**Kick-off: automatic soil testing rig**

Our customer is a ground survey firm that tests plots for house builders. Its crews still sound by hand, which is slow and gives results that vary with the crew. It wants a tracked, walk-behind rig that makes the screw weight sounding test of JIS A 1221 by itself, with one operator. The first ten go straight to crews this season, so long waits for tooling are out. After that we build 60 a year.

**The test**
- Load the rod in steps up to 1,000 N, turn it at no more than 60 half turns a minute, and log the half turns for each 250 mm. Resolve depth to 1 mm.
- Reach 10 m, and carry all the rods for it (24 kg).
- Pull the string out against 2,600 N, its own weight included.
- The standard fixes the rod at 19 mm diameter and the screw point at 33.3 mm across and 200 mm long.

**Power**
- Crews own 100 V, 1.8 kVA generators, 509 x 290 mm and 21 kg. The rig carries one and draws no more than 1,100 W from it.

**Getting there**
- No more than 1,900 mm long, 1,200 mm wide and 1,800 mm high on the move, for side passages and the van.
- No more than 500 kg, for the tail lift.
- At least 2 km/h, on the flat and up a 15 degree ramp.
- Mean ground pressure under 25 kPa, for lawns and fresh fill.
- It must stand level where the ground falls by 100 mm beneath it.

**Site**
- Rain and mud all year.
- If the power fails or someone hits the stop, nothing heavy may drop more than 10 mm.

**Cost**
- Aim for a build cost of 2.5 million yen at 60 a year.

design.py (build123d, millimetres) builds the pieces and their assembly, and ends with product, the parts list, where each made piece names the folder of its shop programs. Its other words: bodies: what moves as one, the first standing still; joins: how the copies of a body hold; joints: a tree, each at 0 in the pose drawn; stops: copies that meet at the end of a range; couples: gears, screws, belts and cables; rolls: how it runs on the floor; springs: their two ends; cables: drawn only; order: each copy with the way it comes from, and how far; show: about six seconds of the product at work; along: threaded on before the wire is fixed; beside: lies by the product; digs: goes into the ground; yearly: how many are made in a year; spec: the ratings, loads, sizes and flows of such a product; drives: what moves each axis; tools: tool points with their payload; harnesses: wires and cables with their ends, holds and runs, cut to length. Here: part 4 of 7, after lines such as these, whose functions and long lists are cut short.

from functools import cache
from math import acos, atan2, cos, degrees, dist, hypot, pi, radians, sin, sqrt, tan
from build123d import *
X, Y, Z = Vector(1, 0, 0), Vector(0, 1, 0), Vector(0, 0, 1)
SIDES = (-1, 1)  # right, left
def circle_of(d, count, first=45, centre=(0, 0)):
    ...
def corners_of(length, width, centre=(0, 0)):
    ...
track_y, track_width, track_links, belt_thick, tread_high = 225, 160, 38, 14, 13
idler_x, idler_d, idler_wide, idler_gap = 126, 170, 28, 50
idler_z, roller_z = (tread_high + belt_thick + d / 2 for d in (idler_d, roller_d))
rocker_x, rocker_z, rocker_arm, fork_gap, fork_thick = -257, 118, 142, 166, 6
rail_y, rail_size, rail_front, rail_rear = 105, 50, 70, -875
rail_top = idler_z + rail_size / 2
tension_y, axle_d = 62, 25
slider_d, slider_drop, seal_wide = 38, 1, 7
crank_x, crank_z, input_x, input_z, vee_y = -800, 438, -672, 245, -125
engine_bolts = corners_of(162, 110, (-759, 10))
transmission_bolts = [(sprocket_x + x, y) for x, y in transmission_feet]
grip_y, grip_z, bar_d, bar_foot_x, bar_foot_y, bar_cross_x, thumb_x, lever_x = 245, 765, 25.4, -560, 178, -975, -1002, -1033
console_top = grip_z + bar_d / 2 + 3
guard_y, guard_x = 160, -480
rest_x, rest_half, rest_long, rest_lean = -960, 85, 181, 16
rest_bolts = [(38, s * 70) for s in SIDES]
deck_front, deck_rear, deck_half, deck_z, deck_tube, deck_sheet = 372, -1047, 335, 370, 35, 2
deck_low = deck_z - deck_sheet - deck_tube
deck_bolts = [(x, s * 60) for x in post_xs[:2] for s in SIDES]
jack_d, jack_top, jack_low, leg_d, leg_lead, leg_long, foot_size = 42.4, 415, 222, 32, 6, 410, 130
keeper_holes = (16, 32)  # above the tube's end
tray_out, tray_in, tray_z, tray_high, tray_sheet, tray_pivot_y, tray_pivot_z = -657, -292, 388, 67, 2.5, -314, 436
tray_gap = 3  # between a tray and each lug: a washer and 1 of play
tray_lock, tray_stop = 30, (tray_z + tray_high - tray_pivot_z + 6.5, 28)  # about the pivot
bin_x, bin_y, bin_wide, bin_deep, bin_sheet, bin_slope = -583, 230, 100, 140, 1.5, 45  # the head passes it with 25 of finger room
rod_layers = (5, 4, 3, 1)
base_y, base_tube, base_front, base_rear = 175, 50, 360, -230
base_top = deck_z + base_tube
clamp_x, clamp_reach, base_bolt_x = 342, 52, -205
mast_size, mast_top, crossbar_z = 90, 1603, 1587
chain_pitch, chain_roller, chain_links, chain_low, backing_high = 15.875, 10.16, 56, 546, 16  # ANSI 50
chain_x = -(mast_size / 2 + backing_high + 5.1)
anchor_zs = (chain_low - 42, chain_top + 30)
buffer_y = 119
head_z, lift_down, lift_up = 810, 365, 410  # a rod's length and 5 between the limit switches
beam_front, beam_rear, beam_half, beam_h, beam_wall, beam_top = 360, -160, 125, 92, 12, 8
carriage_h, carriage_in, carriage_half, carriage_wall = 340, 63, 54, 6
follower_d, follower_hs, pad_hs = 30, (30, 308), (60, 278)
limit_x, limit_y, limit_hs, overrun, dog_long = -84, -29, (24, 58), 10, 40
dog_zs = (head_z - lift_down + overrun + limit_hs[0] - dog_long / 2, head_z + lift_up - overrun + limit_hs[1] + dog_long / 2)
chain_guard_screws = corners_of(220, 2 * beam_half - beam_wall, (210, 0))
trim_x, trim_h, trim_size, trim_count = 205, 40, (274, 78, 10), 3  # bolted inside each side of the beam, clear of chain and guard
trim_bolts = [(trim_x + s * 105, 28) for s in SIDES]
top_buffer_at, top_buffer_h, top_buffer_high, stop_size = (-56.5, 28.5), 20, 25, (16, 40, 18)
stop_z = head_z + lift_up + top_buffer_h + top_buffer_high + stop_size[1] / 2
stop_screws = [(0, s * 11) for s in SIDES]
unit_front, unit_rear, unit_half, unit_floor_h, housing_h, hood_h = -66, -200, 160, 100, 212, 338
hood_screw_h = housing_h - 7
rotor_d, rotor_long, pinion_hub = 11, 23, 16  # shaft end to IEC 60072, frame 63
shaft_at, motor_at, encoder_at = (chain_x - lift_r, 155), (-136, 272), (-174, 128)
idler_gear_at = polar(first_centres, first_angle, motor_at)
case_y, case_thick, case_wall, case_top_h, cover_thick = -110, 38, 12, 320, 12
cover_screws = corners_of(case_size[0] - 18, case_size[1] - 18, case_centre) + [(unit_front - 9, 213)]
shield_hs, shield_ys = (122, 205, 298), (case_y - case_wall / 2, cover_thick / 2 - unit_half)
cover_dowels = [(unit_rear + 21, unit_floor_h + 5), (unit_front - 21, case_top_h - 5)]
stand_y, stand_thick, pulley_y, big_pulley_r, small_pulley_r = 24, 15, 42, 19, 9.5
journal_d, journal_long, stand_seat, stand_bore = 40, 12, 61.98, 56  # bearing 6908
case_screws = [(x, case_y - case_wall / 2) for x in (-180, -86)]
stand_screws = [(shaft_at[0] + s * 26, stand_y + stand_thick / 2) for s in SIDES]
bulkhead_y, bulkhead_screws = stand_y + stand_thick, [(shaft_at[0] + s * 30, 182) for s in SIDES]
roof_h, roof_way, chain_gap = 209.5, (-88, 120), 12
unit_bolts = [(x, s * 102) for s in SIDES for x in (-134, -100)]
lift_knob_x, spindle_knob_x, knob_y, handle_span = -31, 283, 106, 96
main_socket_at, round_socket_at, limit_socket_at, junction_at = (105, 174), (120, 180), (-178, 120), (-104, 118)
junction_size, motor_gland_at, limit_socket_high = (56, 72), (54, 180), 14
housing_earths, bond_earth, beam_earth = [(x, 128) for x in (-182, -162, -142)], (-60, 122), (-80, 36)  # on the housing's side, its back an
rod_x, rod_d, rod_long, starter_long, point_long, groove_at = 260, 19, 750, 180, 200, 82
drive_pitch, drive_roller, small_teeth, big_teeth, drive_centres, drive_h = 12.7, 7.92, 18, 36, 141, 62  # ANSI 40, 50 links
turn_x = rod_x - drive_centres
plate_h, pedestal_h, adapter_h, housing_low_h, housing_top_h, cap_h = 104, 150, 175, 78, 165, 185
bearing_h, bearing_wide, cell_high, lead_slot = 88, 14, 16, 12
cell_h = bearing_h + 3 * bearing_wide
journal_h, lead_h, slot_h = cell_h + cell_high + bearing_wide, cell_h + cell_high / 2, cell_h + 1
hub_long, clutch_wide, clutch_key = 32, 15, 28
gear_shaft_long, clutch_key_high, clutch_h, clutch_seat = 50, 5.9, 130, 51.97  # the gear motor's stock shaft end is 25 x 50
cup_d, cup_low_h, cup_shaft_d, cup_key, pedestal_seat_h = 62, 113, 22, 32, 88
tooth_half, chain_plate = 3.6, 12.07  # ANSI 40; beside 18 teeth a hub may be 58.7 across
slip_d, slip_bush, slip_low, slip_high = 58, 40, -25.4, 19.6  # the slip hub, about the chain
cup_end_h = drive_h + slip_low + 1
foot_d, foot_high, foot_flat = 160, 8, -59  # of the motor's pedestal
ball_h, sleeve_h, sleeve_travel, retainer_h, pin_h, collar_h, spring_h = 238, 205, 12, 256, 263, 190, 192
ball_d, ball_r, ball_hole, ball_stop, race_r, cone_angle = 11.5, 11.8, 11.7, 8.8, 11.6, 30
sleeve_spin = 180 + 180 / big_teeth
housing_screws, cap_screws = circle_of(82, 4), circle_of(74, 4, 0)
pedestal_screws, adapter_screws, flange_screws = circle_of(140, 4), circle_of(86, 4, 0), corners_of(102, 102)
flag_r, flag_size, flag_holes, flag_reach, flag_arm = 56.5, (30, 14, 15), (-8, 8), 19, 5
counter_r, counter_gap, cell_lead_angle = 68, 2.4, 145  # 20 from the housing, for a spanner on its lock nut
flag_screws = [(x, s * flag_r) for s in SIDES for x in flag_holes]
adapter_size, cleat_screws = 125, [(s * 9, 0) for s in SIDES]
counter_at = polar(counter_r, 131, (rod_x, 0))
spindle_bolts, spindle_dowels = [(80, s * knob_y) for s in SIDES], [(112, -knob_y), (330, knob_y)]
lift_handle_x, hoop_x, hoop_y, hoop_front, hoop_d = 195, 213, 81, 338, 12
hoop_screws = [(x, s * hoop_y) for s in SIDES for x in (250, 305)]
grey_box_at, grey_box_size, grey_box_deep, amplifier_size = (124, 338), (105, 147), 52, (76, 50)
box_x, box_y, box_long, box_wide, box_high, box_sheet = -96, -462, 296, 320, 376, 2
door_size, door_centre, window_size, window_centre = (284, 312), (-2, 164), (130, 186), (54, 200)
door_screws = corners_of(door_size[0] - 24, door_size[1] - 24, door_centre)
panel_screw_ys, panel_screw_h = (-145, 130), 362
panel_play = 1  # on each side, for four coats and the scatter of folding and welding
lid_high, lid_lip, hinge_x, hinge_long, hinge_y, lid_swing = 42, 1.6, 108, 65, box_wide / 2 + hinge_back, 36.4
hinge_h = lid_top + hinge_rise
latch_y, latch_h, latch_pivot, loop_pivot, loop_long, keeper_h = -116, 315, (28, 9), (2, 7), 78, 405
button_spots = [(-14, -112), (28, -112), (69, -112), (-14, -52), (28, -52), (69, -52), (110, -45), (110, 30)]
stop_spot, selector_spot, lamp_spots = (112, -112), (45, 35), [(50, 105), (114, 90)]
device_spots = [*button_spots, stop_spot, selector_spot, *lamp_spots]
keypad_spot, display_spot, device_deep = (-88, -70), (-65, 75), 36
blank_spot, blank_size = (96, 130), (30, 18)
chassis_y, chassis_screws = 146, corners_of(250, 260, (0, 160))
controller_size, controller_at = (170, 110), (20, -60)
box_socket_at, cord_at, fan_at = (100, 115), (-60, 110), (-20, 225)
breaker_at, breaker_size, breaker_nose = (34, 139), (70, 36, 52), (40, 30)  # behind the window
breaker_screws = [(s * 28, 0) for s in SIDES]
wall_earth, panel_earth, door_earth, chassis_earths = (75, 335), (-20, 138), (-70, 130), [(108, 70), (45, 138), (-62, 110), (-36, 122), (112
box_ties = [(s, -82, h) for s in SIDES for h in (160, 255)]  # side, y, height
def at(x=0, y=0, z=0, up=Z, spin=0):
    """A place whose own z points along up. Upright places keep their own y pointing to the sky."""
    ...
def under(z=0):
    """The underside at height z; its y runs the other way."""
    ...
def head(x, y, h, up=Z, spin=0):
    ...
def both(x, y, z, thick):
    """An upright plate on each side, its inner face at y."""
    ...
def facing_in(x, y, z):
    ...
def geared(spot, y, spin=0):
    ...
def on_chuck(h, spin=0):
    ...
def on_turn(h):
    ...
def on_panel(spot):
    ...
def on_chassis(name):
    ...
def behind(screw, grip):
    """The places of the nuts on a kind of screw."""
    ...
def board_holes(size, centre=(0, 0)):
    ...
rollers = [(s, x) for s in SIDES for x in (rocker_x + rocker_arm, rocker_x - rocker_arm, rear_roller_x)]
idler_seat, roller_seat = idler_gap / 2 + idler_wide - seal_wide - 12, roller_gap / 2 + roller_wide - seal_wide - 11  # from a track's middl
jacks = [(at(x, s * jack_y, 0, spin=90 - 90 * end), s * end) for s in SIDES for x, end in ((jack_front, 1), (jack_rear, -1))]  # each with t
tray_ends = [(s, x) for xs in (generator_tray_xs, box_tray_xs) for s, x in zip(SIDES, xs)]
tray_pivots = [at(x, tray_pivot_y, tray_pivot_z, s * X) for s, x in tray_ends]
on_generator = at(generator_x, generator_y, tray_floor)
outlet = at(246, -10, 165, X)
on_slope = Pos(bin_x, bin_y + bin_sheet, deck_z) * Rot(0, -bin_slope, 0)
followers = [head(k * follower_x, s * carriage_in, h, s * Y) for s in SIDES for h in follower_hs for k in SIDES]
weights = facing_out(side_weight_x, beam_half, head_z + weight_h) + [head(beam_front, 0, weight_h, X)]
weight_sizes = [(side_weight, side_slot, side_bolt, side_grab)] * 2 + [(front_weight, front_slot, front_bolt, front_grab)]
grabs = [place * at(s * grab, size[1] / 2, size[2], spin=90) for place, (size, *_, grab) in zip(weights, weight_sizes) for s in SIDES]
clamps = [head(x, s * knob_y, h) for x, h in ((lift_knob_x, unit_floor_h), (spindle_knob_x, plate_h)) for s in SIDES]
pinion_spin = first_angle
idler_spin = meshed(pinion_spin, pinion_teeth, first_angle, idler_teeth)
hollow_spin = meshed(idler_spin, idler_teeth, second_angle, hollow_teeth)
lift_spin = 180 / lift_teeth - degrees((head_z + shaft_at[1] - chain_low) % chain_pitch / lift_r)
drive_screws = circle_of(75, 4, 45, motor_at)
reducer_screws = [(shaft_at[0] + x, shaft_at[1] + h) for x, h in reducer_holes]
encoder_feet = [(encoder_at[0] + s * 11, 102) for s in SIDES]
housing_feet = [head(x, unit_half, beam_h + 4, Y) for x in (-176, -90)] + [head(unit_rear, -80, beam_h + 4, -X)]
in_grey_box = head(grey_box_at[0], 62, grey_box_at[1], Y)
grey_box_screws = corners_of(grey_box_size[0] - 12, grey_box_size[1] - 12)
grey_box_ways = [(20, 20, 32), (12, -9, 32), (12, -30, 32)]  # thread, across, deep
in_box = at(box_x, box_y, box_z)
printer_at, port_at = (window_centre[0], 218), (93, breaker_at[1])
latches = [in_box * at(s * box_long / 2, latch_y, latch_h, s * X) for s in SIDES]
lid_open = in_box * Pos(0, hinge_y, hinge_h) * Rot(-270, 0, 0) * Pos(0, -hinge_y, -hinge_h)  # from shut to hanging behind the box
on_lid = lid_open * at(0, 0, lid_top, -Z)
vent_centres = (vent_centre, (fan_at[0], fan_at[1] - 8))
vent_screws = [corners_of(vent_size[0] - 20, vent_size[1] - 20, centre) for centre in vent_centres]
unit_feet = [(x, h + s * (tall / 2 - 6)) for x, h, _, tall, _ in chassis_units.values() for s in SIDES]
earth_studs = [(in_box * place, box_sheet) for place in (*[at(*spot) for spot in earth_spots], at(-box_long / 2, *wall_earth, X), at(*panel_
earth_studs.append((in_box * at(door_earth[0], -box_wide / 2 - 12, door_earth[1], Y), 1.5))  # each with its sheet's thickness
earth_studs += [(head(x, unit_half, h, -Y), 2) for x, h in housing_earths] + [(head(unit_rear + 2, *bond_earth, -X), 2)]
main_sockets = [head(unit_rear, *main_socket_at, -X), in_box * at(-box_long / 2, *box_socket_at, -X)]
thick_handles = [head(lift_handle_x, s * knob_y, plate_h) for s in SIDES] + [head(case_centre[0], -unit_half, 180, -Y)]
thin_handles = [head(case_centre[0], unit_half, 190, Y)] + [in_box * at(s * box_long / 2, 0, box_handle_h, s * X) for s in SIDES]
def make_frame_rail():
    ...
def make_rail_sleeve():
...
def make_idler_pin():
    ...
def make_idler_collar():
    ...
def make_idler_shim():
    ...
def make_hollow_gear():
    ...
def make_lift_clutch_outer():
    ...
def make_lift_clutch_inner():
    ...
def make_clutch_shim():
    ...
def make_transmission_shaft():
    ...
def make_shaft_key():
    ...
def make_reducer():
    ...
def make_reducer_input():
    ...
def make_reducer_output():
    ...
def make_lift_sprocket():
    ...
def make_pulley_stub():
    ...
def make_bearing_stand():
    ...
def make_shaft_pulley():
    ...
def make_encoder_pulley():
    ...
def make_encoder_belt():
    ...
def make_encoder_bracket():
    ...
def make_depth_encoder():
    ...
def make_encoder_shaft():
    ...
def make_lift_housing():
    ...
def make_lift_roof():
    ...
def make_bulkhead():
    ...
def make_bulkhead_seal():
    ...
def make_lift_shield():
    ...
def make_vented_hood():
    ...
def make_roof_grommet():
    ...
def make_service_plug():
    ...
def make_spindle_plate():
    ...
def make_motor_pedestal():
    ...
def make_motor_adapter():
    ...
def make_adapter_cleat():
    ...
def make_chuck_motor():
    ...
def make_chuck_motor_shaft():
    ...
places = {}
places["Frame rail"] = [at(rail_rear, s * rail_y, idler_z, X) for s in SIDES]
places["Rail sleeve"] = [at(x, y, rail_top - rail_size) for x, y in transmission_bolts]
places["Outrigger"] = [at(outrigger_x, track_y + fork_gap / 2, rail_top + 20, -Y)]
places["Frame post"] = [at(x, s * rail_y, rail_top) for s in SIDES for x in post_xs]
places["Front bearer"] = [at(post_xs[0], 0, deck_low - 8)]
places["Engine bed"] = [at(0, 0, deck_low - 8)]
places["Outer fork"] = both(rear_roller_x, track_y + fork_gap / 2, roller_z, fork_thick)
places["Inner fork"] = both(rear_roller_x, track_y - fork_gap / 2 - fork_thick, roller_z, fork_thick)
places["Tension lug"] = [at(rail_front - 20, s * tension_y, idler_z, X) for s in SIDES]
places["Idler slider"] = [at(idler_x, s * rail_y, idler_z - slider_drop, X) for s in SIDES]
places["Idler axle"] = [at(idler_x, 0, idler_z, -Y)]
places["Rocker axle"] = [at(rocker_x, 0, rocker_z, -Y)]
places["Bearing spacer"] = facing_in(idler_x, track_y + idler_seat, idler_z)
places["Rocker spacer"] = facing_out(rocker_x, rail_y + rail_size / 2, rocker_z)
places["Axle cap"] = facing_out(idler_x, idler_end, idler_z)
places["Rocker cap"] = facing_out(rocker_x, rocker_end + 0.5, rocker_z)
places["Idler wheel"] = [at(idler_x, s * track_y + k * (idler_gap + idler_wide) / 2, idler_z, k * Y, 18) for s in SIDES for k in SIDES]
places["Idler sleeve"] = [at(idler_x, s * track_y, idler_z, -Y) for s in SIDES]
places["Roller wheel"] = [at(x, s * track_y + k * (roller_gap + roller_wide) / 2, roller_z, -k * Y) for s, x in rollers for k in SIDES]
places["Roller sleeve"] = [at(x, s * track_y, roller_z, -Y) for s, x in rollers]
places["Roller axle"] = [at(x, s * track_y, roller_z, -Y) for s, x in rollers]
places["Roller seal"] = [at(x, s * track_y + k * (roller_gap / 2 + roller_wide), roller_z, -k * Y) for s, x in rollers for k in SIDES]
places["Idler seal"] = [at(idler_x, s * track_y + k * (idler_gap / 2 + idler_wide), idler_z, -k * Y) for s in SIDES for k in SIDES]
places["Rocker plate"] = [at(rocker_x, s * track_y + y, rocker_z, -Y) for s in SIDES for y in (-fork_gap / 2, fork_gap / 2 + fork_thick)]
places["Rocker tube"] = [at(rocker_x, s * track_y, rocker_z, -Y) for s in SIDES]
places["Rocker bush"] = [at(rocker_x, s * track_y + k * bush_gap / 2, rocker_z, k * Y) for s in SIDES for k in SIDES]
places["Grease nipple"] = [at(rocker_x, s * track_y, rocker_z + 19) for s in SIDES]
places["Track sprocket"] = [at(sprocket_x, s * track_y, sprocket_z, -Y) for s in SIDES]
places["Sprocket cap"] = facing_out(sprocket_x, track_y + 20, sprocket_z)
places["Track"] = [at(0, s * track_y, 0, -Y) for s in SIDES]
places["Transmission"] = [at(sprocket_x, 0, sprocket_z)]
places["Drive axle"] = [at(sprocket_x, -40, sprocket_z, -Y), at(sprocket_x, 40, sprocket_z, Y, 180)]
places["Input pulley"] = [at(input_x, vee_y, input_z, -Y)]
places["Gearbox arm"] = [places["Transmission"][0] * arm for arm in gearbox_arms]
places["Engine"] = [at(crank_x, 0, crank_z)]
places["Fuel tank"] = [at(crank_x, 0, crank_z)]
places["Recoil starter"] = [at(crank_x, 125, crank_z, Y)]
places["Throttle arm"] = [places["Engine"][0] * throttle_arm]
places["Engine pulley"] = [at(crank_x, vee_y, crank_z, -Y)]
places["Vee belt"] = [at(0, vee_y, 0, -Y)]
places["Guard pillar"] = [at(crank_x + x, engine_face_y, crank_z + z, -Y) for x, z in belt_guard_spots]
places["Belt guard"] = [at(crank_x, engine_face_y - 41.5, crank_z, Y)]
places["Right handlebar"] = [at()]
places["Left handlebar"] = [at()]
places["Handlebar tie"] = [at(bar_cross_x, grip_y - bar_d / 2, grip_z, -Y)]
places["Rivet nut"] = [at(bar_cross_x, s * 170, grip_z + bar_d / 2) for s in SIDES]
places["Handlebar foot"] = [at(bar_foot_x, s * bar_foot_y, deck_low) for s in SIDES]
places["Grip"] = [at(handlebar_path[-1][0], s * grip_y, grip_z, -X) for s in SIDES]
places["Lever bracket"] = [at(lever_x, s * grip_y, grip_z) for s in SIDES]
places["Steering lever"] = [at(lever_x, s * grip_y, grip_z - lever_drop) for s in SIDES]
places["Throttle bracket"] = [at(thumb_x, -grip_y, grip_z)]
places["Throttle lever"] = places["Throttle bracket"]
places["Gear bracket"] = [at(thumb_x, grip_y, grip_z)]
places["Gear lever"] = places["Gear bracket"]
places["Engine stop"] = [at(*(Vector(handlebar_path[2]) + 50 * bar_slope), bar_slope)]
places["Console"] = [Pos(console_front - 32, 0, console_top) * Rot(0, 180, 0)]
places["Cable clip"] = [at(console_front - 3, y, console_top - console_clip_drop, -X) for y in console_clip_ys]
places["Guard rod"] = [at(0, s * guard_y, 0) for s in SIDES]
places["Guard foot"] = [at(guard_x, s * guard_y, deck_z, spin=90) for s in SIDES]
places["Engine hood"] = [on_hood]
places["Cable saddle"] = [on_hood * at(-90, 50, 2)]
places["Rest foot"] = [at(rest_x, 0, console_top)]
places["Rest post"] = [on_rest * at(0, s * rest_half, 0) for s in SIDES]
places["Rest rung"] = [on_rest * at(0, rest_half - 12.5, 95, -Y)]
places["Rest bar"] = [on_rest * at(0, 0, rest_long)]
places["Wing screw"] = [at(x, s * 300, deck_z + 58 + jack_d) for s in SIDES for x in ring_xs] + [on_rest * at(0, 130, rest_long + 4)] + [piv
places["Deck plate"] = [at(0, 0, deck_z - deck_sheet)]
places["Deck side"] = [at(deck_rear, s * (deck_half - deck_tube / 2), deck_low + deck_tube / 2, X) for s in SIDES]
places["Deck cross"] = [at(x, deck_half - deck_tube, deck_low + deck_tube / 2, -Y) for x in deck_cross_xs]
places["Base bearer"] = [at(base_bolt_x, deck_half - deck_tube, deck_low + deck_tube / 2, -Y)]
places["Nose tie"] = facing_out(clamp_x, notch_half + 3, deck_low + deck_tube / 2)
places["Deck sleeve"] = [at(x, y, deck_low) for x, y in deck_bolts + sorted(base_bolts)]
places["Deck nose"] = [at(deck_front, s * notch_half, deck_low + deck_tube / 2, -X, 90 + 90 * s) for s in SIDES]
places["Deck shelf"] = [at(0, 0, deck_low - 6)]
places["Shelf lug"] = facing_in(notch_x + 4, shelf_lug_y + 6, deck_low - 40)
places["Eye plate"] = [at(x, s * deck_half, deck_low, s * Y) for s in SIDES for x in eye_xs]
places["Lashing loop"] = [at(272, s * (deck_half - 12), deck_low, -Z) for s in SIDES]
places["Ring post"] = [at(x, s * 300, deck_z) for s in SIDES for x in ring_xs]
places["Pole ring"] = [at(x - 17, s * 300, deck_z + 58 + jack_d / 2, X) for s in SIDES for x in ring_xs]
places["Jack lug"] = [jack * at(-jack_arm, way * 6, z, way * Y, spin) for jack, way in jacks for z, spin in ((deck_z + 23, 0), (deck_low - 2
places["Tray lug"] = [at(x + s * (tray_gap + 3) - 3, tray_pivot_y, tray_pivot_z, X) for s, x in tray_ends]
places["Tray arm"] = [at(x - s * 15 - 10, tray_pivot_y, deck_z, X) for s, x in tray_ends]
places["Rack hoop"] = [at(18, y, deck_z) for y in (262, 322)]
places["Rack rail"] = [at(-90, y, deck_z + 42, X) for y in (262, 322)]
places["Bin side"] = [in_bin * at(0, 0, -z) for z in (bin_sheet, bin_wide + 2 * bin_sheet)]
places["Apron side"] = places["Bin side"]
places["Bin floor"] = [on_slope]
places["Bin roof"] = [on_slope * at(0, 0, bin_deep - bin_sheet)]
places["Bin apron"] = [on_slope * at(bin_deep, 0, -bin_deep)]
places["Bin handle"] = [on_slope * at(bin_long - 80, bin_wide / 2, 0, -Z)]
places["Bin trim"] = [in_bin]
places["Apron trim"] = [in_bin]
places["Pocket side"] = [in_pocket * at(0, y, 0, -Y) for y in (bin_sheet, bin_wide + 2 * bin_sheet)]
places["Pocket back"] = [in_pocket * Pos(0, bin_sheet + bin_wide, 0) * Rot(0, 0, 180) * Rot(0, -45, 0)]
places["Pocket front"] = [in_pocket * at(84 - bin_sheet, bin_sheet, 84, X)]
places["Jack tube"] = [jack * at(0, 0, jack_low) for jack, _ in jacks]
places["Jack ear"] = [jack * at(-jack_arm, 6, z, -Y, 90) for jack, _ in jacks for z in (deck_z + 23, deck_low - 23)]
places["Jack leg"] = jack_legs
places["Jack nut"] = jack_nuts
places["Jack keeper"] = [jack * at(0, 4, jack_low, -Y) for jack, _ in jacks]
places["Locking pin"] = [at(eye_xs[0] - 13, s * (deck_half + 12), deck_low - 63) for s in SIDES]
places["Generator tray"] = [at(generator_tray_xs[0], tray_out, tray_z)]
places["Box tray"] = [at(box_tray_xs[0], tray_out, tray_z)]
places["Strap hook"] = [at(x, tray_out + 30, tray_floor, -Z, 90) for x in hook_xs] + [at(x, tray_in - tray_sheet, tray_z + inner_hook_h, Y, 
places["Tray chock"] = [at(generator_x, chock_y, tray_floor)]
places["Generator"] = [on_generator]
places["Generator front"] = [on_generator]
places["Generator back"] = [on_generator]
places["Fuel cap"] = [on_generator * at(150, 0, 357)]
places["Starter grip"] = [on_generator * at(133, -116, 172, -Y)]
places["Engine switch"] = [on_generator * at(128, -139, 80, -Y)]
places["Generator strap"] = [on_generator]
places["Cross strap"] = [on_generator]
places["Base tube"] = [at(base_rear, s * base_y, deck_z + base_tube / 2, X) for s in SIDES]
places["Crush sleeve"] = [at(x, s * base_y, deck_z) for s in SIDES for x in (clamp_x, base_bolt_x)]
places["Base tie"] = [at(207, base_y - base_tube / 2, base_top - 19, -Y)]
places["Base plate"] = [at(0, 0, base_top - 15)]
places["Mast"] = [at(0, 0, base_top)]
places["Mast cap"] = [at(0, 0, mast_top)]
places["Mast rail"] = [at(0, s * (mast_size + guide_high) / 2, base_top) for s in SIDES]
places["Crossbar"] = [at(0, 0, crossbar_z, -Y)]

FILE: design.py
places["Chain backing"] = [at(-(mast_size + backing_high) / 2, 0, chain_low + 15)]
places["Chain anchor"] = [at(-mast_size / 2, 0, z) for z in anchor_zs]
places["Limit dog"] = [at(-mast_size / 2 - 7.5, limit_y, z) for z in dog_zs]
places["Lift chain"] = [at(chain_x, 0, chain_low)]
places["Buffer"] = [at(0, s * buffer_y, base_top) for s in SIDES]
places["Stop block"] = [at(-mast_size / 2, top_buffer_at[1], stop_z, -X)]
places["Base clamp"] = [at(clamp_x, s * base_y, deck_z, spin=90 - 90 * s) for s in SIDES]
places["Eye bolt"] = [at(clamp_x, s * base_y, base_top + 4, spin=-35) for s in SIDES]
# Head frame
places["Beam side"] = both(0, beam_half - beam_wall, head_z, beam_wall)
places["Beam end"] = [head(x, 0, 0, X) for x in (beam_front - beam_wall, beam_rear)]
places["Beam web"] = [head(carriage_half, 0, 0, X)]
places["Beam top"] = [head(0, 0, beam_h - beam_top)]
places["Carriage side"] = facing_in(0, carriage_in + carriage_wall, head_z)
places["Carriage front"] = [head(carriage_half - carriage_wall, 0, beam_h, X)]
places["Carriage cap"] = [head(0, 0, carriage_h)]
places["Limit bracket"] = [head(limit_x, limit_y, 0, -X)]
places["Buffer seat"] = [head(0, 0, top_buffer_h - 12)]
places["Top buffer"] = [head(*top_buffer_at, top_buffer_h)]
places["Follower stud"] = followers
places["Follower roller"] = followers
places["Slide pad"] = [head(0, s * carriage_in, h, s * Y) for s in SIDES for h in pad_hs]
places["Pad shim"] = [pad * at(z=-0.5) for pad in places["Slide pad"]]
places["Proximity switch"] = [head(limit_x - 6, limit_y, h, -X) for h in limit_hs]
places["Side weight"] = weights[:2]
places["Front weight"] = weights[2:]
places["Weight handle"] = grabs
places["Carry handle"] = thick_handles + thin_handles
places["Handle backing"] = [handle * at(z=-5) for handle in thin_handles]
places["Clamp block"] = clamps
places["Clamp knob"] = [p * at(0, 0, 20) for p in clamps]
# Lift unit
places["Lift base"] = [head(0, 0, beam_h)]
places["Gear case"] = [head(0, case_y, 0, -Y)]
places["Gear cover"] = [head(0, case_y - case_thick, 0, -Y)]
places["Lift motor"] = [head(motor_at[0], case_y, motor_at[1], Y)]
places["Lift rotor"] = [geared(motor_at, case_y, pinion_spin)]
places["Motor pinion"] = [geared(motor_at, case_y - pinion_hub, pinion_spin)]
places["Idler gear"] = [geared(idler_gear_at, case_y - 16, idler_spin)]
places["Idler pin"] = [geared(idler_gear_at, case_y - 1)]
places["Idler collar"] = [geared(idler_gear_at, case_y - 34)]
places["Idler shim"] = [geared(idler_gear_at, case_y - 24)]
places["Hollow gear"] = [geared(shaft_at, case_y - 14, hollow_spin)]
places["Lift clutch outer"] = [geared(shaft_at, case_y - y) for y in (14, 25)]
places["Lift clutch inner"] = places["Lift clutch outer"]
places["Clutch shim"] = [geared(shaft_at, case_y - y) for y in (12, 36)]
places["Transmission shaft"] = [geared(shaft_at, case_y + 25)]
places["Shaft key"] = [geared(shaft_at, case_y + 25) * at(3.5, 0, 4)]
places["Reducer"] = [head(shaft_at[0], case_y, shaft_at[1], Y)]
places["Reducer input"] = [geared(shaft_at, case_y)]
places["Reducer output"] = [geared(shaft_at, 0, lift_spin)]
places["Lift sprocket"] = [geared(shaft_at, 0, lift_spin)]
places["Pulley stub"] = [head(shaft_at[0], stand_y + journal_long, shaft_at[1], Y)]
places["Bearing stand"] = [head(0, stand_y + stand_thick, 0, -Y)]
places["Shaft pulley"] = [head(shaft_at[0], pulley_y, shaft_at[1], Y)]
places["Encoder pulley"] = [head(encoder_at[0], pulley_y, encoder_at[1], Y)]
places["Encoder belt"] = [head(0, pulley_y + 5, 0, -Y)]
places["Encoder bracket"] = [head(encoder_at[0], 60, encoder_at[1], Y)]
places["Depth encoder"] = [geared(encoder_at, 62)]
places["Encoder shaft"] = [geared(encoder_at, 62)]
places["Lift housing"] = [head(0, unit_half, 0, -Y)]
places["Lift roof"] = [head(0, 0, roof_h)]
places["Bulkhead"] = [head(0, bulkhead_y + 2, 0, -Y)]
places["Bulkhead seal"] = places["Bulkhead"]
places["Lift shield"] = [head(unit_front, 0, 0, X)]
places["Vented hood"] = [head(0, unit_half + 1.5, 0, -Y)]
places["Roof grommet"] = [head(*roof_way, roof_h + 1.5)]
places["Service plug"] = [head(-100, unit_half, 156, Y)]
# Rotation unit
places["Spindle plate"] = [head(0, 0, beam_h)]
places["Motor pedestal"] = [head(turn_x, 0, plate_h)]
places["Motor adapter"] = [head(turn_x, 0, pedestal_h)]
places["Adapter cleat"] = [head(turn_x, -adapter_size / 2, pedestal_h + 8, -Y)]
places["Chuck motor"] = [head(turn_x, 0, adapter_h)]
places["Chuck motor shaft"] = [on_turn(adapter_h)]
places["Clutch cup"] = [on_turn(0)]
places["Clutch spacer"] = [head(turn_x, 0, drive_h + slip_high)]
places["Chuck clutch outer"] = [on_turn(clutch_h + k * clutch_wide) for k in (0, 1)]
places["Chuck clutch inner"] = places["Chuck clutch outer"]
places["Inner clutch key"] = [on_turn(clutch_h + 1) * at(8.5)]
places["Slip hub key"] = [on_turn(cup_end_h + 6) * at(7.5)]
places["Slip hub"] = [on_turn(drive_h)]
places["Slip hub nut"] = [on_turn(drive_h)]
places["Clutch cap"] = [head(turn_x, 0, drive_h + slip_low, -Z)]
places["Motor sprocket"] = [on_turn(drive_h)]
places["Chuck sprocket"] = [on_chuck(drive_h, 180 / big_teeth)]
places["Turn flag"] = [places["Chuck sprocket"][0] * at(0, s * flag_r, tooth_half, spin=90 - 90 * s) for s in SIDES]
places["Drive chain"] = [on_chuck(drive_h)]
places["Chain guard"] = [head(0, 0, -2)]
places["Trim weight"] = [place for k in range(trim_count) for place in both(0, beam_half - beam_wall - (k + 1) * trim_size[2], head_z, trim_size[2])]
places["Turn counter"] = [head(*counter_at, plate_h)]
# Chuck
places["Chuck housing"] = [on_chuck(plate_h)]
places["Pressure plate"] = [on_chuck(housing_top_h)]
places["Load cell"] = [on_chuck(cell_h, cell_lead_angle)]
places["Cell spacer"] = [on_chuck(cell_h)]
places["Lead seal"] = [on_chuck(lead_h, cell_lead_angle) * at(42, 0, 0, X)]
places["Roller bearing outer"] = [on_chuck(h) for h in (bearing_h, cell_h + cell_high)]
places["Roller bearing inner"] = [on_chuck(h) for h in (bearing_h, cell_h + cell_high)]
places["Angular bearing outer"] = [on_chuck(bearing_h + k * bearing_wide) for k in (1, 2)]
places["Angular bearing inner"] = [on_chuck(bearing_h + k * bearing_wide) for k in (1, 2)]
places["Lower seal"] = [on_chuck(housing_low_h)]
places["Upper seal"] = [head(rod_x, 0, cap_h, -Z)]
places["Seal sleeve"] = [on_chuck(drive_h + tooth_half)]
places["Chuck shaft"] = [on_chuck(0)]
places["Sprocket key"] = [on_chuck(drive_h - hub_long + 3, 180 / big_teeth) * at(12.5)]
places["Sleeve key"] = [on_chuck(sleeve_h + 18, sleeve_spin) * at(14)]
places["Shaft nut"] = [head(rod_x, 0, drive_h - hub_long, -Z)]
places["Chuck sleeve"] = [on_chuck(sleeve_h, sleeve_spin)]
places["Sleeve guide"] = [on_chuck(collar_h)]
places["Sleeve spring"] = [on_chuck(spring_h)]
places["Chuck ball"] = [on_chuck(ball_h, 120 * k) * at(ball_r, 0, 0, X) for k in range(3)]
places["Retainer"] = [on_chuck(retainer_h)]
places["Keeper ring"] = [on_chuck(pin_h)]
places["Hoop foot"] = [head(hoop_x, s * hoop_y, plate_h) for s in SIDES]
places["Main hoop"] = [head(hoop_x, 0, plate_h + 4)]
places["Side hoop"] = [head(hoop_x, s * hoop_y, plate_h + 4) for s in SIDES]
places["Hoop rung"] = [head(hoop_x, hoop_y - hoop_d / 2, plate_h + 170, -Y)]
# Sounding tools
places["Sounding rod"] = [at(rod_x, 0, point_long + starter_long)] + [on_slope * at(bin_sheet + 0.9 * (not layer), bin_wide / 2 + (k - 2 + layer / 2) * (rod_d + 0.05), bin_sheet + rod_d / 2 + layer * 16.45, X) for layer, count in enumerate(rod_layers) for k in range(count)]  # the lowest stand in the floor's bend
places["Starter rod"] = [at(rod_x, 0, point_long)]
places["Joint screw"] = [places["Starter rod"][0] * at(z=starter_long)] + [rod * at(z=rod_long) for rod in places["Sounding rod"]]
places["Screw point"] = [at(rod_x, 0, 0)]
places["Ground plate"] = [at(rod_x, 0, 0)]
# Control box
places["Box front"] = [in_box]
places["Box back"] = [in_box]
places["Box floor"] = [in_box]
places["Box foot"] = [in_box * at(x, y, 0) for x, y in corners_of(250, 270)]
places["Vent hood"] = [in_box * at(-s * (box_long / 2 + 12), *centre, s * X) for s, centre in zip(SIDES, vent_centres)]
places["Filter mat"] = places["Vent hood"]
places["Box door"] = [in_box * at(0, -box_wide / 2 - 12, 0, Y)]
places["Door seal"] = [in_box * at(door_centre[0], -box_wide / 2, door_centre[1], -Y)]
places["Printer window"] = [in_box * at(window_centre[0], -box_wide / 2 - 12, window_centre[1], -Y)]
places["Window hinge"] = [in_box * at(window_centre[0] + s * 45, -box_wide / 2 - 12, window_centre[1] - window_size[1] / 2, -Y) for s in SIDES]
places["Hinge leaf"] = places["Window hinge"]
places["Window knob"] = [places["Printer window"][0] * at(0, window_size[1] / 2 - 10, 3)]
places["Door spacer"] = [in_box * at(x, -box_wide / 2, h, -Y) for x, h in door_screws] + [in_box * at(-s * box_long / 2, *spot, -s * X) for s, spots in zip(SIDES, vent_screws) for spot in spots]
places["Panel"] = [in_box * at(0, 0, box_high, -Z)]
places["Panel hinge"] = [in_box * at(s * hinge_x, hinge_y, hinge_h) for s in SIDES]
places["Lid bumper"] = [in_box * at(s * hinge_x, box_wide / 2, 115, -Y) for s in SIDES]
places["Box lid"] = [on_lid]
places["Lid hinge"] = [lid_open * at(s * hinge_x, hinge_y, hinge_h) for s in SIDES]
places["Lid trim"] = [on_lid]
places["Lid keeper"] = [lid_open * at(s * box_long / 2, latch_y, keeper_h, s * X) for s in SIDES]
places["Key clip"] = [on_lid * at(-114, -55, 1.5)]
places["Hexagon key"] = [places["Key clip"][0] * at(z=2 + 4 / cos(pi / 6))]
places["Lid latch"] = latches
places["Latch lever"] = latches
places["Latch loop"] = [latch * at(0, *loop_pivot) for latch in latches]
places["Push button"] = [on_panel(spot) for spot in button_spots[:6]]
places["Start button"] = [on_panel(spot) for spot in button_spots[6:]]
places["Stop button"] = [on_panel(stop_spot)]
places["Selector"] = [on_panel(selector_spot)]
places["Pilot lamp"] = [on_panel(spot) for spot in lamp_spots]
places["Keypad"] = [on_panel(keypad_spot)]
places["Display"] = [on_panel(display_spot)]
places["Panel blank"] = [on_panel(blank_spot)]
places["Printer"] = [in_box * at(printer_at[0], -box_wide / 2, printer_at[1], -Y)]
places["Data port"] = [in_box * at(port_at[0], -box_wide / 2, port_at[1], -Y)]
places["Ring nut"] = [place * under(-box_sheet).location for place in [*map(on_panel, device_spots), *places["Data port"]]]
places["Chassis"] = [in_box * at(0, chassis_y + 4, 0, -Y)]
places["Lift inverter"] = [on_chassis("Lift inverter")]
places["Chuck inverter"] = [on_chassis("Chuck inverter")]
places["Power supply"] = [on_chassis("Power supply")]
places["Braking resistor"] = [on_chassis("Braking resistor")]
places["Breaker"] = [in_box * at(breaker_at[0], box_sheet - box_wide / 2, breaker_at[1], -Y)]
places["Mains filter"] = [on_chassis("Mains filter")]
places["Contactor"] = [on_chassis("Contactor")]
places["Fan"] = [in_box * at(2 - box_long / 2, *fan_at, X)]
# Boards, sockets and plugs
places["Controller board"] = [in_box * at(*controller_at, 12)]
places["Junction board"] = [head(*junction_at, unit_floor_h + 8)]
places["Amplifier board"] = [in_grey_box * at(0, 40, 11)]
places["Board pillar"] = [head(x, y, unit_floor_h) for x, y in board_holes(junction_size, junction_at)]
places["Terminal box"] = [in_grey_box]
places["Terminal lid"] = [in_grey_box * at(0, 0, grey_box_deep)]
places["Lead gland"] = [in_grey_box * at(x, -73.5, z, -Y) for _, x, z in grey_box_ways[1:]]
places["Conduit gland"] = [in_grey_box * at(x, -73.5, z, -Y) for _, x, z in grey_box_ways[:1]]
places["Motor gland"] = [head(unit_rear, *motor_gland_at, -X)]
places["Motor gland nut"] = [head(unit_rear + 2, *motor_gland_at, X)]
places["Cord gland"] = [in_box * at(-box_long / 2, *cord_at, -X)]
places["Cord gland nut"] = [in_box * at(box_sheet - box_long / 2, *cord_at, X)]
places["Tie mount"] = [head(beam_rear, 78, 42, -X)] + [in_box * at(s * (box_long / 2 - box_sheet), y, h, -s * X, 90) for s, y, h in box_ties] + [in_box * at(20, box_wide / 2 - box_sheet, 316, -Y), in_box * at(-85, 5, box_sheet, spin=90)]
places["Mains plug"] = [on_generator * outlet]
places["Main socket"] = main_sockets[1:]
places["Main inlet"] = main_sockets[:1]
places["Inlet cover"] = [head(unit_rear - 24, main_socket_at[0] - 38, -12)]
places["Head plug"] = [main_sockets[0] * at(0, 0, 26)]
places["Box plug"] = [main_sockets[1] * at(0, 0, 26)]
places["Round socket"] = [head(unit_front, *round_socket_at, X)]
places["Round plug"] = [head(unit_front + 20, *round_socket_at, X)]
places["Limit socket"] = [head(*limit_socket_at, beam_h, -Z)]
# Bearings and fasteners
places["Idler bearing inner"] = places["Idler bearing outer"] = [at(idler_x, s * track_y + k * idler_seat, idler_z, k * Y) for s in SIDES for k in SIDES]
places["Wheel bearing inner"] = places["Wheel bearing outer"] = [at(x, s * track_y + k * roller_seat, roller_z, k * Y) for s, x in rollers for k in SIDES]
places["Gear bearing inner"] = places["Gear bearing outer"] = [head(idler_gear_at[0], case_y - 25 + s, idler_gear_at[1], s * Y) for s in SIDES]
places["Case bearing inner"] = places["Case bearing outer"] = [geared(shaft_at, case_y - 3)]
places["Cover bearing inner"] = places["Cover bearing outer"] = [geared(shaft_at, case_y - case_thick)]
places["Stand bearing inner"] = places["Stand bearing outer"] = [geared(shaft_at, stand_y + journal_long)]
places["Pedestal bearing inner"] = places["Pedestal bearing outer"] = [head(turn_x, 0, pedestal_seat_h + 12, -Z)]
places["Slider screw"] = [at(idler_x + axle_d / 2 + 16, s * rail_y, idler_z - slider_drop, X) for s in SIDES]
places["Rail nut"] = [at(rail_front - 30, s * rail_y, rail_top) for s in SIDES]
places["Rail screw"] = [at(rail_front - 30, s * rail_y, idler_z - slider_drop + slider_d / 2 + 16) for s in SIDES]
places["Tension bolt"] = [at(idler_x - axle_d / 2 - 80, s * tension_y, idler_z, -X) for s in SIDES]
places["Tension nut"] = [at(rail_front - 8, s * tension_y, idler_z, X) for s in SIDES]
places["Axle bolt"] = [cap * at(z=3) for cap in places["Rocker cap"]]
places["Idler bolt"] = [cap * at(z=seal_wide + 3.5) for cap in places["Axle cap"]]
places["Sprocket bolt"] = [cap * at(z=3) for cap in places["Sprocket cap"]]
places["Roller bolt"] = [at(x, s * track_y + k * (fork_gap / 2 + fork_thick), roller_z, k * Y) for s, x in rollers for k in SIDES]
places["Transmission bolt"] = [at(x, y, rail_top - rail_size, -Z) for x, y in transmission_bolts]
places["Engine bolt"] = [at(x, y, crank_z - 93) for x, y in engine_bolts]
places["Engine nut"] = behind("Engine bolt", 20)
places["Foot bolt"] = [at(x, y, deck_low + 8) for x, y in corners_of(60, 2 * bar_foot_y, (bar_foot_x, 0))]
places["Deck bolt"] = [at(x, y, deck_z) for x, y in deck_bolts]
places["Deck nut"] = behind("Deck bolt", deck_z - deck_low + 8)
places["Shelf bolt"] = [lug * at(z=6) for lug in places["Shelf lug"]]
places["Console screw"] = [at(bar_cross_x, s * 170, console_top) for s in SIDES]
places["Clip screw"] = [clip * at(z=-3, up=-Z) for clip in places["Cable clip"]]
places["Clip nut"] = behind("Clip screw", 5)
places["Rest bolt"] = [at(rest_x + x, y, console_top + 4) for x, y in rest_bolts]
places["Rest nut"] = behind("Rest bolt", 7)
places["Guard screw"] = [at(guard_x + 30, s * guard_y, deck_z + 4) for s in SIDES]
places["Guard nut"] = behind("Guard screw", 4 + deck_sheet)
places["Belt guard screw"] = [pillar * at(z=41.5) for pillar in places["Guard pillar"]]
places["Saddle screw"] = [places["Cable saddle"][0] * at(0, s * 22, 4) for s in SIDES]
places["Saddle nut"] = behind("Saddle screw", 6)
places["Jack washer"] = [lug * at(z=6) for lug in places["Jack lug"]]
places["Jack bolt"] = [washer * at(z=2) for washer in places["Jack washer"]]
places["Jack lock nut"] = [lug * at(z=-12, up=-Z) for lug in places["Jack lug"]]
places["Keeper screw"] = [jack * at(-jack_d / 2 - 12, 0, jack_low + z, -X) for jack, _ in jacks for z in keeper_holes]
places["Tray washer"] = [pivot * at(z=tray_gap - 2) for pivot in tray_pivots]
places["Tray bolt"] = [pivot * at(z=tray_gap + 6) for pivot in tray_pivots]
places["Tray nut"] = [pivot * at(z=-tray_sheet, up=-Z) for pivot in tray_pivots]
places["Tray stop"] = [at(x + s * tray_gap, tray_pivot_y + tray_stop[0], tray_pivot_z + tray_stop[1], -s * X) for s, x in tray_ends]
places["Base bolt"] = [at(base_bolt_x, s * base_y, base_top) for s in SIDES]
places["Base nut"] = [at(x, s * base_y, deck_low, -Z) for s in SIDES for x in (clamp_x, base_bolt_x)]
places["Clamp bolt"] = [at(clamp_x, s * (base_y + clamp_reach), deck_low, -Z) for s in SIDES]
places["Clamp nut"] = behind("Clamp bolt", deck_z + 4 - deck_low)
places["Crossbar screw"] = [at(0, 0, crossbar_z + 22 / 2 + 12)]
places["Stop screw"] = [places["Stop block"][0] * at(*spot, stop_size[2] - 6.5) for spot in stop_screws]
places["Chain nut"] = [at(chain_x, 0, z + 6 + 6 * s, s * Z) for z in anchor_zs for s in SIDES]
places["Follower nut"] = [stud * at(z=carriage_wall) for stud in followers]
places["Weight bolt"] = [place * at(s * x, bolt, 18) for place, (_, x, bolt, _) in zip(weights, weight_sizes) for s in SIDES]
places["Grab screw"] = [grab * at(s * 36, 0, -20, -Z) for grab in grabs for s in SIDES]
places["Sunk handle screw"] = [handle * at(s * handle_span / 2, 0, -12, -Z) for handle in thick_handles for s in SIDES]
places["Handle screw"] = [handle * at(s * handle_span / 2, 0, -5, -Z) for handle in thin_handles for s in SIDES]
places["Unit bolt"] = [head(x, y, beam_h - beam_top, -Z) for x, y in unit_bolts]
places["Stand screw"] = [head(x, y, beam_h + 3.6, -Z) for x, y in stand_screws]
places["Case screw"] = [head(x, y, beam_h, -Z) for x, y in case_screws]
places["Bulkhead screw"] = [head(x, bulkhead_y + 2, h, Y) for x, h in bulkhead_screws]
places["Drive screw"] = [geared(spot, case_y - case_wall + 5.5) for spot in drive_screws]
places["Reducer screw"] = [geared(spot, case_y - case_wall + 6.5) for spot in reducer_screws]
places["Cover screw"] = [geared(spot, -unit_half) for spot in cover_screws]
places["Cover dowel"] = [geared(spot, case_y - case_thick + 9) for spot in cover_dowels]
places["Encoder screw"] = [places["Depth encoder"][0] * at(x, y, 2) for x, y in circle_of(30, 3, 90)]
places["Bracket screw"] = [head(x, y, unit_floor_h + 2) for x, y in encoder_feet]
places["Housing screw"] = housing_feet

places["Shield screw"] = [head(unit_front + 2, y, h, X) for y in shield_ys for h in shield_hs]
places["Hood screw"] = [head(x + 1.5 * s, unit_half - y, hood_screw_h, s * X) for s, x in zip(SIDES, (unit_rear, unit_front)) for y in (20, 70)]
places["Socket screw"] = [socket * at(x, y, 4) for socket in main_sockets for x, y in corners_of(70, 32)]
places["Flange screw"] = [places["Round socket"][0] * at(x, y, 3) for x, y in corners_of(28, 28)]
places["Housing nut"] = behind("Hood screw", 3.5) + behind("Socket screw", 6)[:4]
places["Flange nut"] = behind("Flange screw", 5)
places["Junction screw"] = [places["Junction board"][0] * at(x, y, 1.6) for x, y in board_holes(junction_size)]
places["Spindle bolt"] = [head(x, y, plate_h) for x, y in spindle_bolts]
places["Spindle dowel"] = [head(x, y, beam_h - beam_top) for x, y in spindle_dowels]
places["Chuck bolt"] = [head(rod_x + x, y, beam_h, -Z) for x, y in housing_screws]
places["Pedestal bolt"] = [head(turn_x + x, y, plate_h + foot_high) for x, y in pedestal_screws]
places["Adapter screw"] = [head(turn_x + x, y, pedestal_h + 5) for x, y in adapter_screws]
places["Cleat screw"] = [places["Adapter cleat"][0] * at(*spot, 8) for spot in cleat_screws]
places["Motor bolt"] = [head(turn_x + x, y, adapter_h + 14) for x, y in flange_screws]
places["Clutch bolt"] = [places["Clutch cap"][0] * at(z=3)]
places["Flag screw"] = [places["Chuck sprocket"][0] * at(x, y, -tooth_half, -Z) for x, y in flag_screws]
places["Pressure screw"] = [head(rod_x + x, y, cap_h - 6) for x, y in cap_screws]
places["Retainer pin"] = [head(rod_x - 12, s * 17, pin_h, X) for s in SIDES]
places["Chain guard screw"] = [head(x, y, -2, -Z) for x, y in chain_guard_screws]
places["Trim bolt"] = [place for x, h in trim_bolts for place in facing_in(x, beam_half - beam_wall - trim_count * trim_size[2], head_z + h)]
places["Hoop screw"] = [head(x, y, plate_h + 4) for x, y in hoop_screws]
places["Terminal box screw"] = [in_grey_box * at(x, y, 3) for x, y in corners_of(52, 40, (0, -18))]
places["Terminal lid screw"] = [in_grey_box * at(x, y, grey_box_deep + 4) for x, y in grey_box_screws]
places["Amplifier screw"] = [places["Amplifier board"][0] * at(x, y, 1.6) for x, y in board_holes(amplifier_size)]
places["Chassis standoff"] = [in_box * at(x, box_wide / 2, h, -Y) for x, h in chassis_screws]
places["Chassis screw"] = [in_box * at(x, chassis_y, h, -Y) for x, h in chassis_screws]
places["Unit screw"] = [in_box * at(x, chassis_y - 4, h, -Y) for x, h in unit_feet]
places["Board standoff"] = [in_box * at(x, y) for x, y in board_holes(controller_size, controller_at) + [controller_at]]
places["Controller screw"] = [standoff * at(z=13.6) for standoff in places["Board standoff"]]
places["Earth stud"] = [place for place, _ in earth_studs]
places["Earth nut"] = [place * at(z=sheet + 0.8) for place, sheet in earth_studs]
places["Earth screw"] = [in_box * at(x, chassis_y - 0.8, h, -Y) for x, h in chassis_earths] + [head(beam_rear - 0.8, *beam_earth, -X)]
places["Fan screw"] = [places["Fan"][0] * at(x, y, 25) for x, y in corners_of(50, 50)]
places["Latch screw"] = [latch * at(0, s * 10, 2) for latch in latches for s in SIDES]
places["Breaker screw"] = [places["Breaker"][0] * at(*spot, box_sheet) for spot in breaker_screws]
places["Panel screw"] = [in_box * at(s * (box_long / 2 + panel_play + box_sheet), y, panel_screw_h, s * X) for s in SIDES for y in panel_screw_ys]
places["Door screw"] = [in_box * at(x, -box_wide / 2 - 12, h, -Y) for x, h in door_screws]
places["Vent screw"] = [spacer * at(z=12) for spacer in places["Door spacer"][4:]]
places["Lid screw"] = [keeper * at(s * 6, 0, 2) for keeper in places["Lid keeper"] for s in SIDES]
places["Front wall nut"] = behind("Door screw", 14) + behind("Panel screw", 4 + panel_play)[2:] + behind("Latch screw", 4)[2:] + behind("Vent screw", 14)[:4]
places["Back wall nut"] = behind("Fan screw", 27) + behind("Panel screw", 4 + panel_play)[:2] + behind("Latch screw", 4)[:2] + behind("Socket screw", 6)[4:] + behind("Vent screw", 14)[4:]
places["Lid nut"] = behind("Lid screw", 3.5)


# Like fasteners are one line of the bill of materials, whatever else they hold
ALSO_AS = {"Axle bolt": ["Sprocket bolt", "Roller bolt"], "Jack washer": ["Tray washer"], "Console screw": ["Clip screw"], "Guard screw": ["Rest bolt"], "Guard nut": ["Rest nut", "Clip nut"],
           "Tray bolt": ["Shelf bolt"], "Keeper screw": ["Cleat screw"], "Drive screw": ["Flag screw"], "Adapter screw": ["Reducer screw", "Stop screw"], "Housing screw": ["Shield screw", "Latch screw", "Breaker screw"],
           "Hood screw": ["Lid screw"], "Housing nut": ["Lid nut", "Front wall nut", "Back wall nut"], "Door screw": ["Vent screw"]}


def uses(name):
    """Each copy of a piece: what it serves as, and its place."""
    return [(use, place) for use in (name, *ALSO_AS.get(name, ())) for place in places[use]]


def copies(piece, name):
    return [place * piece for _, place in uses(name)]


if __name__ == "__main__":
    assembly = Compound(children=[
        *copies(make_frame_rail(), "Frame rail"),  # Frame rail
        *copies(make_rail_sleeve(), "Rail sleeve"),  # Rail sleeve
        *copies(make_outrigger(), "Outrigger"),  # Outrigger
        *copies(make_frame_post(), "Frame post"),  # Frame post
        *copies(make_front_bearer(), "Front bearer"),  # Front bearer
        *copies(make_engine_bed(), "Engine bed"),  # Engine bed
        *copies(make_outer_fork(), "Outer fork"),  # Outer fork
        *copies(make_inner_fork(), "Inner fork"),  # Inner fork
        *copies(make_tension_lug(), "Tension lug"),  # Tension lug
        *copies(make_idler_slider(), "Idler slider"),  # Idler slider
        *copies(make_idler_axle(), "Idler axle"),  # Idler axle
        *copies(make_rocker_axle(), "Rocker axle"),  # Rocker axle
        *copies(make_bearing_spacer(), "Bearing spacer"),  # Bearing spacer
        *copies(make_rocker_spacer(), "Rocker spacer"),  # Rocker spacer
        *copies(make_axle_cap(), "Axle cap"),  # Axle cap
        *copies(make_rocker_cap(), "Rocker cap"),  # Rocker cap
        *copies(make_idler_wheel(), "Idler wheel"),  # Idler wheel
        *copies(make_idler_sleeve(), "Idler sleeve"),  # Idler sleeve
        *copies(make_roller_wheel(), "Roller wheel"),  # Roller wheel
        *copies(make_roller_sleeve(), "Roller sleeve"),  # Roller sleeve
        *copies(make_roller_axle(), "Roller axle"),  # Roller axle
        *copies(make_roller_seal(), "Roller seal"),  # Roller seal
        *copies(make_idler_seal(), "Idler seal"),  # Idler seal
        *copies(make_rocker_plate(), "Rocker plate"),  # Rocker plate
        *copies(make_rocker_tube(), "Rocker tube"),  # Rocker tube
        *copies(make_rocker_bush(), "Rocker bush"),  # Rocker bush
        *copies(make_grease_nipple(), "Grease nipple"),  # Grease nipple
        *copies(make_track_sprocket(), "Track sprocket"),  # Track sprocket
        *copies(make_sprocket_cap(), "Sprocket cap"),  # Sprocket cap
        *copies(make_track(), "Track"),  # Track
        *copies(make_transmission(), "Transmission"),  # Transmission
        *copies(make_drive_axle(), "Drive axle"),  # Drive axle
        *copies(make_input_pulley(), "Input pulley"),  # Input pulley
        *copies(make_gearbox_arm(), "Gearbox arm"),  # Gearbox arm
        *copies(make_engine(), "Engine"),  # Engine
        *copies(make_fuel_tank(), "Fuel tank"),  # Fuel tank
        *copies(make_recoil_starter(), "Recoil starter"),  # Recoil starter
        *copies(make_throttle_arm(), "Throttle arm"),  # Throttle arm
        *copies(make_engine_pulley(), "Engine pulley"),  # Engine pulley
        *copies(make_vee_belt(), "Vee belt"),  # Vee belt
        *copies(make_guard_pillar(), "Guard pillar"),  # Guard pillar
        *copies(make_belt_guard(), "Belt guard"),  # Belt guard
        *copies(make_right_handlebar(), "Right handlebar"),  # Right handlebar
        *copies(make_left_handlebar(), "Left handlebar"),  # Left handlebar
        *copies(make_handlebar_tie(), "Handlebar tie"),  # Handlebar tie
        *copies(make_rivet_nut(), "Rivet nut"),  # Rivet nut
        *copies(make_handlebar_foot(), "Handlebar foot"),  # Handlebar foot
        *copies(make_grip(), "Grip"),  # Grip
        *copies(make_lever_bracket(), "Lever bracket"),  # Lever bracket
        *copies(make_steering_lever(), "Steering lever"),  # Steering lever
        *copies(make_throttle_bracket(), "Throttle bracket"),  # Throttle bracket
        *copies(make_throttle_lever(), "Throttle lever"),  # Throttle lever

        *copies(make_gear_bracket(), "Gear bracket"),  # Gear bracket
        *copies(make_gear_lever(), "Gear lever"),  # Gear lever
        *copies(make_engine_stop(), "Engine stop"),  # Engine stop
        *copies(make_console(), "Console"),  # Console
        *copies(make_cable_clip(), "Cable clip"),  # Cable clip
        *copies(make_guard_rod(), "Guard rod"),  # Guard rod
        *copies(make_guard_foot(), "Guard foot"),  # Guard foot
        *copies(make_engine_hood(), "Engine hood"),  # Engine hood
        *copies(make_cable_saddle(), "Cable saddle"),  # Cable saddle
        *copies(make_rest_foot(), "Rest foot"),  # Rest foot
        *copies(make_rest_post(), "Rest post"),  # Rest post
        *copies(make_rest_rung(), "Rest rung"),  # Rest rung
        *copies(make_rest_bar(), "Rest bar"),  # Rest bar
        *copies(make_wing_screw(), "Wing screw"),  # Wing screw
        *copies(make_deck_plate(), "Deck plate"),  # Deck plate
        *copies(make_deck_side(), "Deck side"),  # Deck side
        *copies(make_deck_cross(), "Deck cross"),  # Deck cross
        *copies(make_base_bearer(), "Base bearer"),  # Base bearer
        *copies(make_nose_tie(), "Nose tie"),  # Nose tie
        *copies(make_deck_sleeve(), "Deck sleeve"),  # Deck sleeve
        *copies(make_deck_nose(), "Deck nose"),  # Deck nose
        *copies(make_deck_shelf(), "Deck shelf"),  # Deck shelf
        *copies(make_shelf_lug(), "Shelf lug"),  # Shelf lug
        *copies(make_eye_plate(), "Eye plate"),  # Eye plate
        *copies(make_lashing_loop(), "Lashing loop"),  # Lashing loop
        *copies(make_ring_post(), "Ring post"),  # Ring post
        *copies(make_pole_ring(), "Pole ring"),  # Pole ring
        *copies(make_jack_lug(), "Jack lug"),  # Jack lug
        *copies(make_tray_lug(), "Tray lug"),  # Tray lug
        *copies(make_tray_arm(), "Tray arm"),  # Tray arm
        *copies(make_rack_hoop(), "Rack hoop"),  # Rack hoop
        *copies(make_rack_rail(), "Rack rail"),  # Rack rail
        *copies(make_bin_side(), "Bin side"),  # Bin side
        *copies(make_apron_side(), "Apron side"),  # Apron side
        *copies(make_bin_floor(), "Bin floor"),  # Bin floor
        *copies(make_bin_roof(), "Bin roof"),  # Bin roof
        *copies(make_bin_apron(), "Bin apron"),  # Bin apron
        *copies(make_bin_handle(), "Bin handle"),  # Bin handle
        *copies(make_bin_trim(), "Bin trim"),  # Bin trim
        *copies(make_apron_trim(), "Apron trim"),  # Apron trim
        *copies(make_pocket_side(), "Pocket side"),  # Pocket side
        *copies(make_pocket_back(), "Pocket back"),  # Pocket back
        *copies(make_pocket_front(), "Pocket front"),  # Pocket front
        *copies(make_jack_tube(), "Jack tube"),  # Jack tube
        *copies(make_jack_ear(), "Jack ear"),  # Jack ear
        *copies(make_jack_leg(), "Jack leg"),  # Jack leg
        *copies(make_jack_nut(), "Jack nut"),  # Jack nut
        *copies(make_jack_keeper(), "Jack keeper"),  # Jack keeper
        *copies(make_locking_pin(), "Locking pin"),  # Locking pin
        *copies(make_generator_tray(), "Generator tray"),  # Generator tray
        *copies(make_box_tray(), "Box tray"),  # Box tray
        *copies(make_strap_hook(), "Strap hook"),  # Strap hook
        *copies(make_tray_chock(), "Tray chock"),  # Tray chock
        *copies(make_generator(), "Generator"),  # Generator
        *copies(make_generator_front(), "Generator front"),  # Generator front
        *copies(make_generator_back(), "Generator back"),  # Generator back
        *copies(make_fuel_cap(), "Fuel cap"),  # Fuel cap
        *copies(make_starter_grip(), "Starter grip"),  # Starter grip
        *copies(make_engine_switch(), "Engine switch"),  # Engine switch
        *copies(make_generator_strap(), "Generator strap"),  # Generator strap
        *copies(make_cross_strap(), "Cross strap"),  # Cross strap
        *copies(make_base_tube(), "Base tube"),  # Base tube
        *copies(make_crush_sleeve(), "Crush sleeve"),  # Crush sleeve
        *copies(make_base_tie(), "Base tie"),  # Base tie
        *copies(make_base_plate(), "Base plate"),  # Base plate
        *copies(make_mast(), "Mast"),  # Mast
        *copies(make_mast_cap(), "Mast cap"),  # Mast cap
        *copies(make_mast_rail(), "Mast rail"),  # Mast rail
        *copies(make_crossbar(), "Crossbar"),  # Crossbar
        *copies(make_chain_backing(), "Chain backing"),  # Chain backing
        *copies(make_chain_anchor(), "Chain anchor"),  # Chain anchor
        *copies(make_limit_dog(), "Limit dog"),  # Limit dog
        *copies(make_lift_chain(), "Lift chain"),  # Lift chain
        *copies(make_buffer(), "Buffer"),  # Buffer
        *copies(make_stop_block(), "Stop block"),  # Stop block
        *copies(make_base_clamp(), "Base clamp"),  # Base clamp
        *copies(make_eye_bolt(), "Eye bolt"),  # Eye bolt
        *copies(make_beam_side(), "Beam side"),  # Beam side
        *copies(make_beam_end(), "Beam end"),  # Beam end
        *copies(make_beam_web(), "Beam web"),  # Beam web
        *copies(make_beam_top(), "Beam top"),  # Beam top
        *copies(make_carriage_side(), "Carriage side"),  # Carriage side
        *copies(make_carriage_front(), "Carriage front"),  # Carriage front
        *copies(make_carriage_cap(), "Carriage cap"),  # Carriage cap
        *copies(make_limit_bracket(), "Limit bracket"),  # Limit bracket
        *copies(make_buffer_seat(), "Buffer seat"),  # Buffer seat
        *copies(make_top_buffer(), "Top buffer"),  # Top buffer
        *copies(make_follower_stud(), "Follower stud"),  # Follower stud
        *copies(make_follower_roller(), "Follower roller"),  # Follower roller
        *copies(make_slide_pad(), "Slide pad"),  # Slide pad
        *copies(make_pad_shim(), "Pad shim"),  # Pad shim
        *copies(make_proximity_switch(), "Proximity switch"),  # Proximity switch
        *copies(make_side_weight(), "Side weight"),  # Side weight
        *copies(make_front_weight(), "Front weight"),  # Front weight
        *copies(make_weight_handle(), "Weight handle"),  # Weight handle
        *copies(make_carry_handle(), "Carry handle"),  # Carry handle
        *copies(make_handle_backing(), "Handle backing"),  # Handle backing
        *copies(make_clamp_block(), "Clamp block"),  # Clamp block
        *copies(make_clamp_knob(), "Clamp knob"),  # Clamp knob
        *copies(make_lift_base(), "Lift base"),  # Lift base
        *copies(make_gear_case(), "Gear case"),  # Gear case
        *copies(make_gear_cover(), "Gear cover"),  # Gear cover
        *copies(make_lift_motor(), "Lift motor"),  # Lift motor
        *copies(make_lift_rotor(), "Lift rotor"),  # Lift rotor
        *copies(make_motor_pinion(), "Motor pinion"),  # Motor pinion
        *copies(make_idler_gear(), "Idler gear"),  # Idler gear
        *copies(make_idler_pin(), "Idler pin"),  # Idler pin
        *copies(make_idler_collar(), "Idler collar"),  # Idler collar
        *copies(make_idler_shim(), "Idler shim"),  # Idler shim
        *copies(make_hollow_gear(), "Hollow gear"),  # Hollow gear
        *copies(make_lift_clutch_outer(), "Lift clutch outer"),  # Lift clutch outer
        *copies(make_lift_clutch_inner(), "Lift clutch inner"),  # Lift clutch inner
        *copies(make_clutch_shim(), "Clutch shim"),  # Clutch shim
        *copies(make_transmission_shaft(), "Transmission shaft"),  # Transmission shaft
        *copies(make_shaft_key(), "Shaft key"),  # Shaft key
        *copies(make_reducer(), "Reducer"),  # Reducer
        *copies(make_reducer_input(), "Reducer input"),  # Reducer input
        *copies(make_reducer_output(), "Reducer output"),  # Reducer output
        *copies(make_lift_sprocket(), "Lift sprocket"),  # Lift sprocket
        *copies(make_pulley_stub(), "Pulley stub"),  # Pulley stub
        *copies(make_bearing_stand(), "Bearing stand"),  # Bearing stand
        *copies(make_shaft_pulley(), "Shaft pulley"),  # Shaft pulley
        *copies(make_encoder_pulley(), "Encoder pulley"),  # Encoder pulley
        *copies(make_encoder_belt(), "Encoder belt"),  # Encoder belt
        *copies(make_encoder_bracket(), "Encoder bracket"),  # Encoder bracket
        *copies(make_depth_encoder(), "Depth encoder"),  # Depth encoder
        *copies(make_encoder_shaft(), "Encoder shaft"),  # Encoder shaft
        *copies(make_lift_housing(), "Lift housing"),  # Lift housing
        *copies(make_lift_roof(), "Lift roof"),  # Lift roof
        *copies(make_bulkhead(), "Bulkhead"),  # Bulkhead
        *copies(make_bulkhead_seal(), "Bulkhead seal"),  # Bulkhead seal
        *copies(make_lift_shield(), "Lift shield"),  # Lift shield
        *copies(make_vented_hood(), "Vented hood"),  # Vented hood
        *copies(make_roof_grommet(), "Roof grommet"),  # Roof grommet
        *copies(make_service_plug(), "Service plug"),  # Service plug
        *copies(make_spindle_plate(), "Spindle plate"),  # Spindle plate
        *copies(make_motor_pedestal(), "Motor pedestal"),  # Motor pedestal
        *copies(make_motor_adapter(), "Motor adapter"),  # Motor adapter
        *copies(make_adapter_cleat(), "Adapter cleat"),  # Adapter cleat
        *copies(make_chuck_motor(), "Chuck motor"),  # Chuck motor
        *copies(make_chuck_motor_shaft(), "Chuck motor shaft"),  # Chuck motor shaft
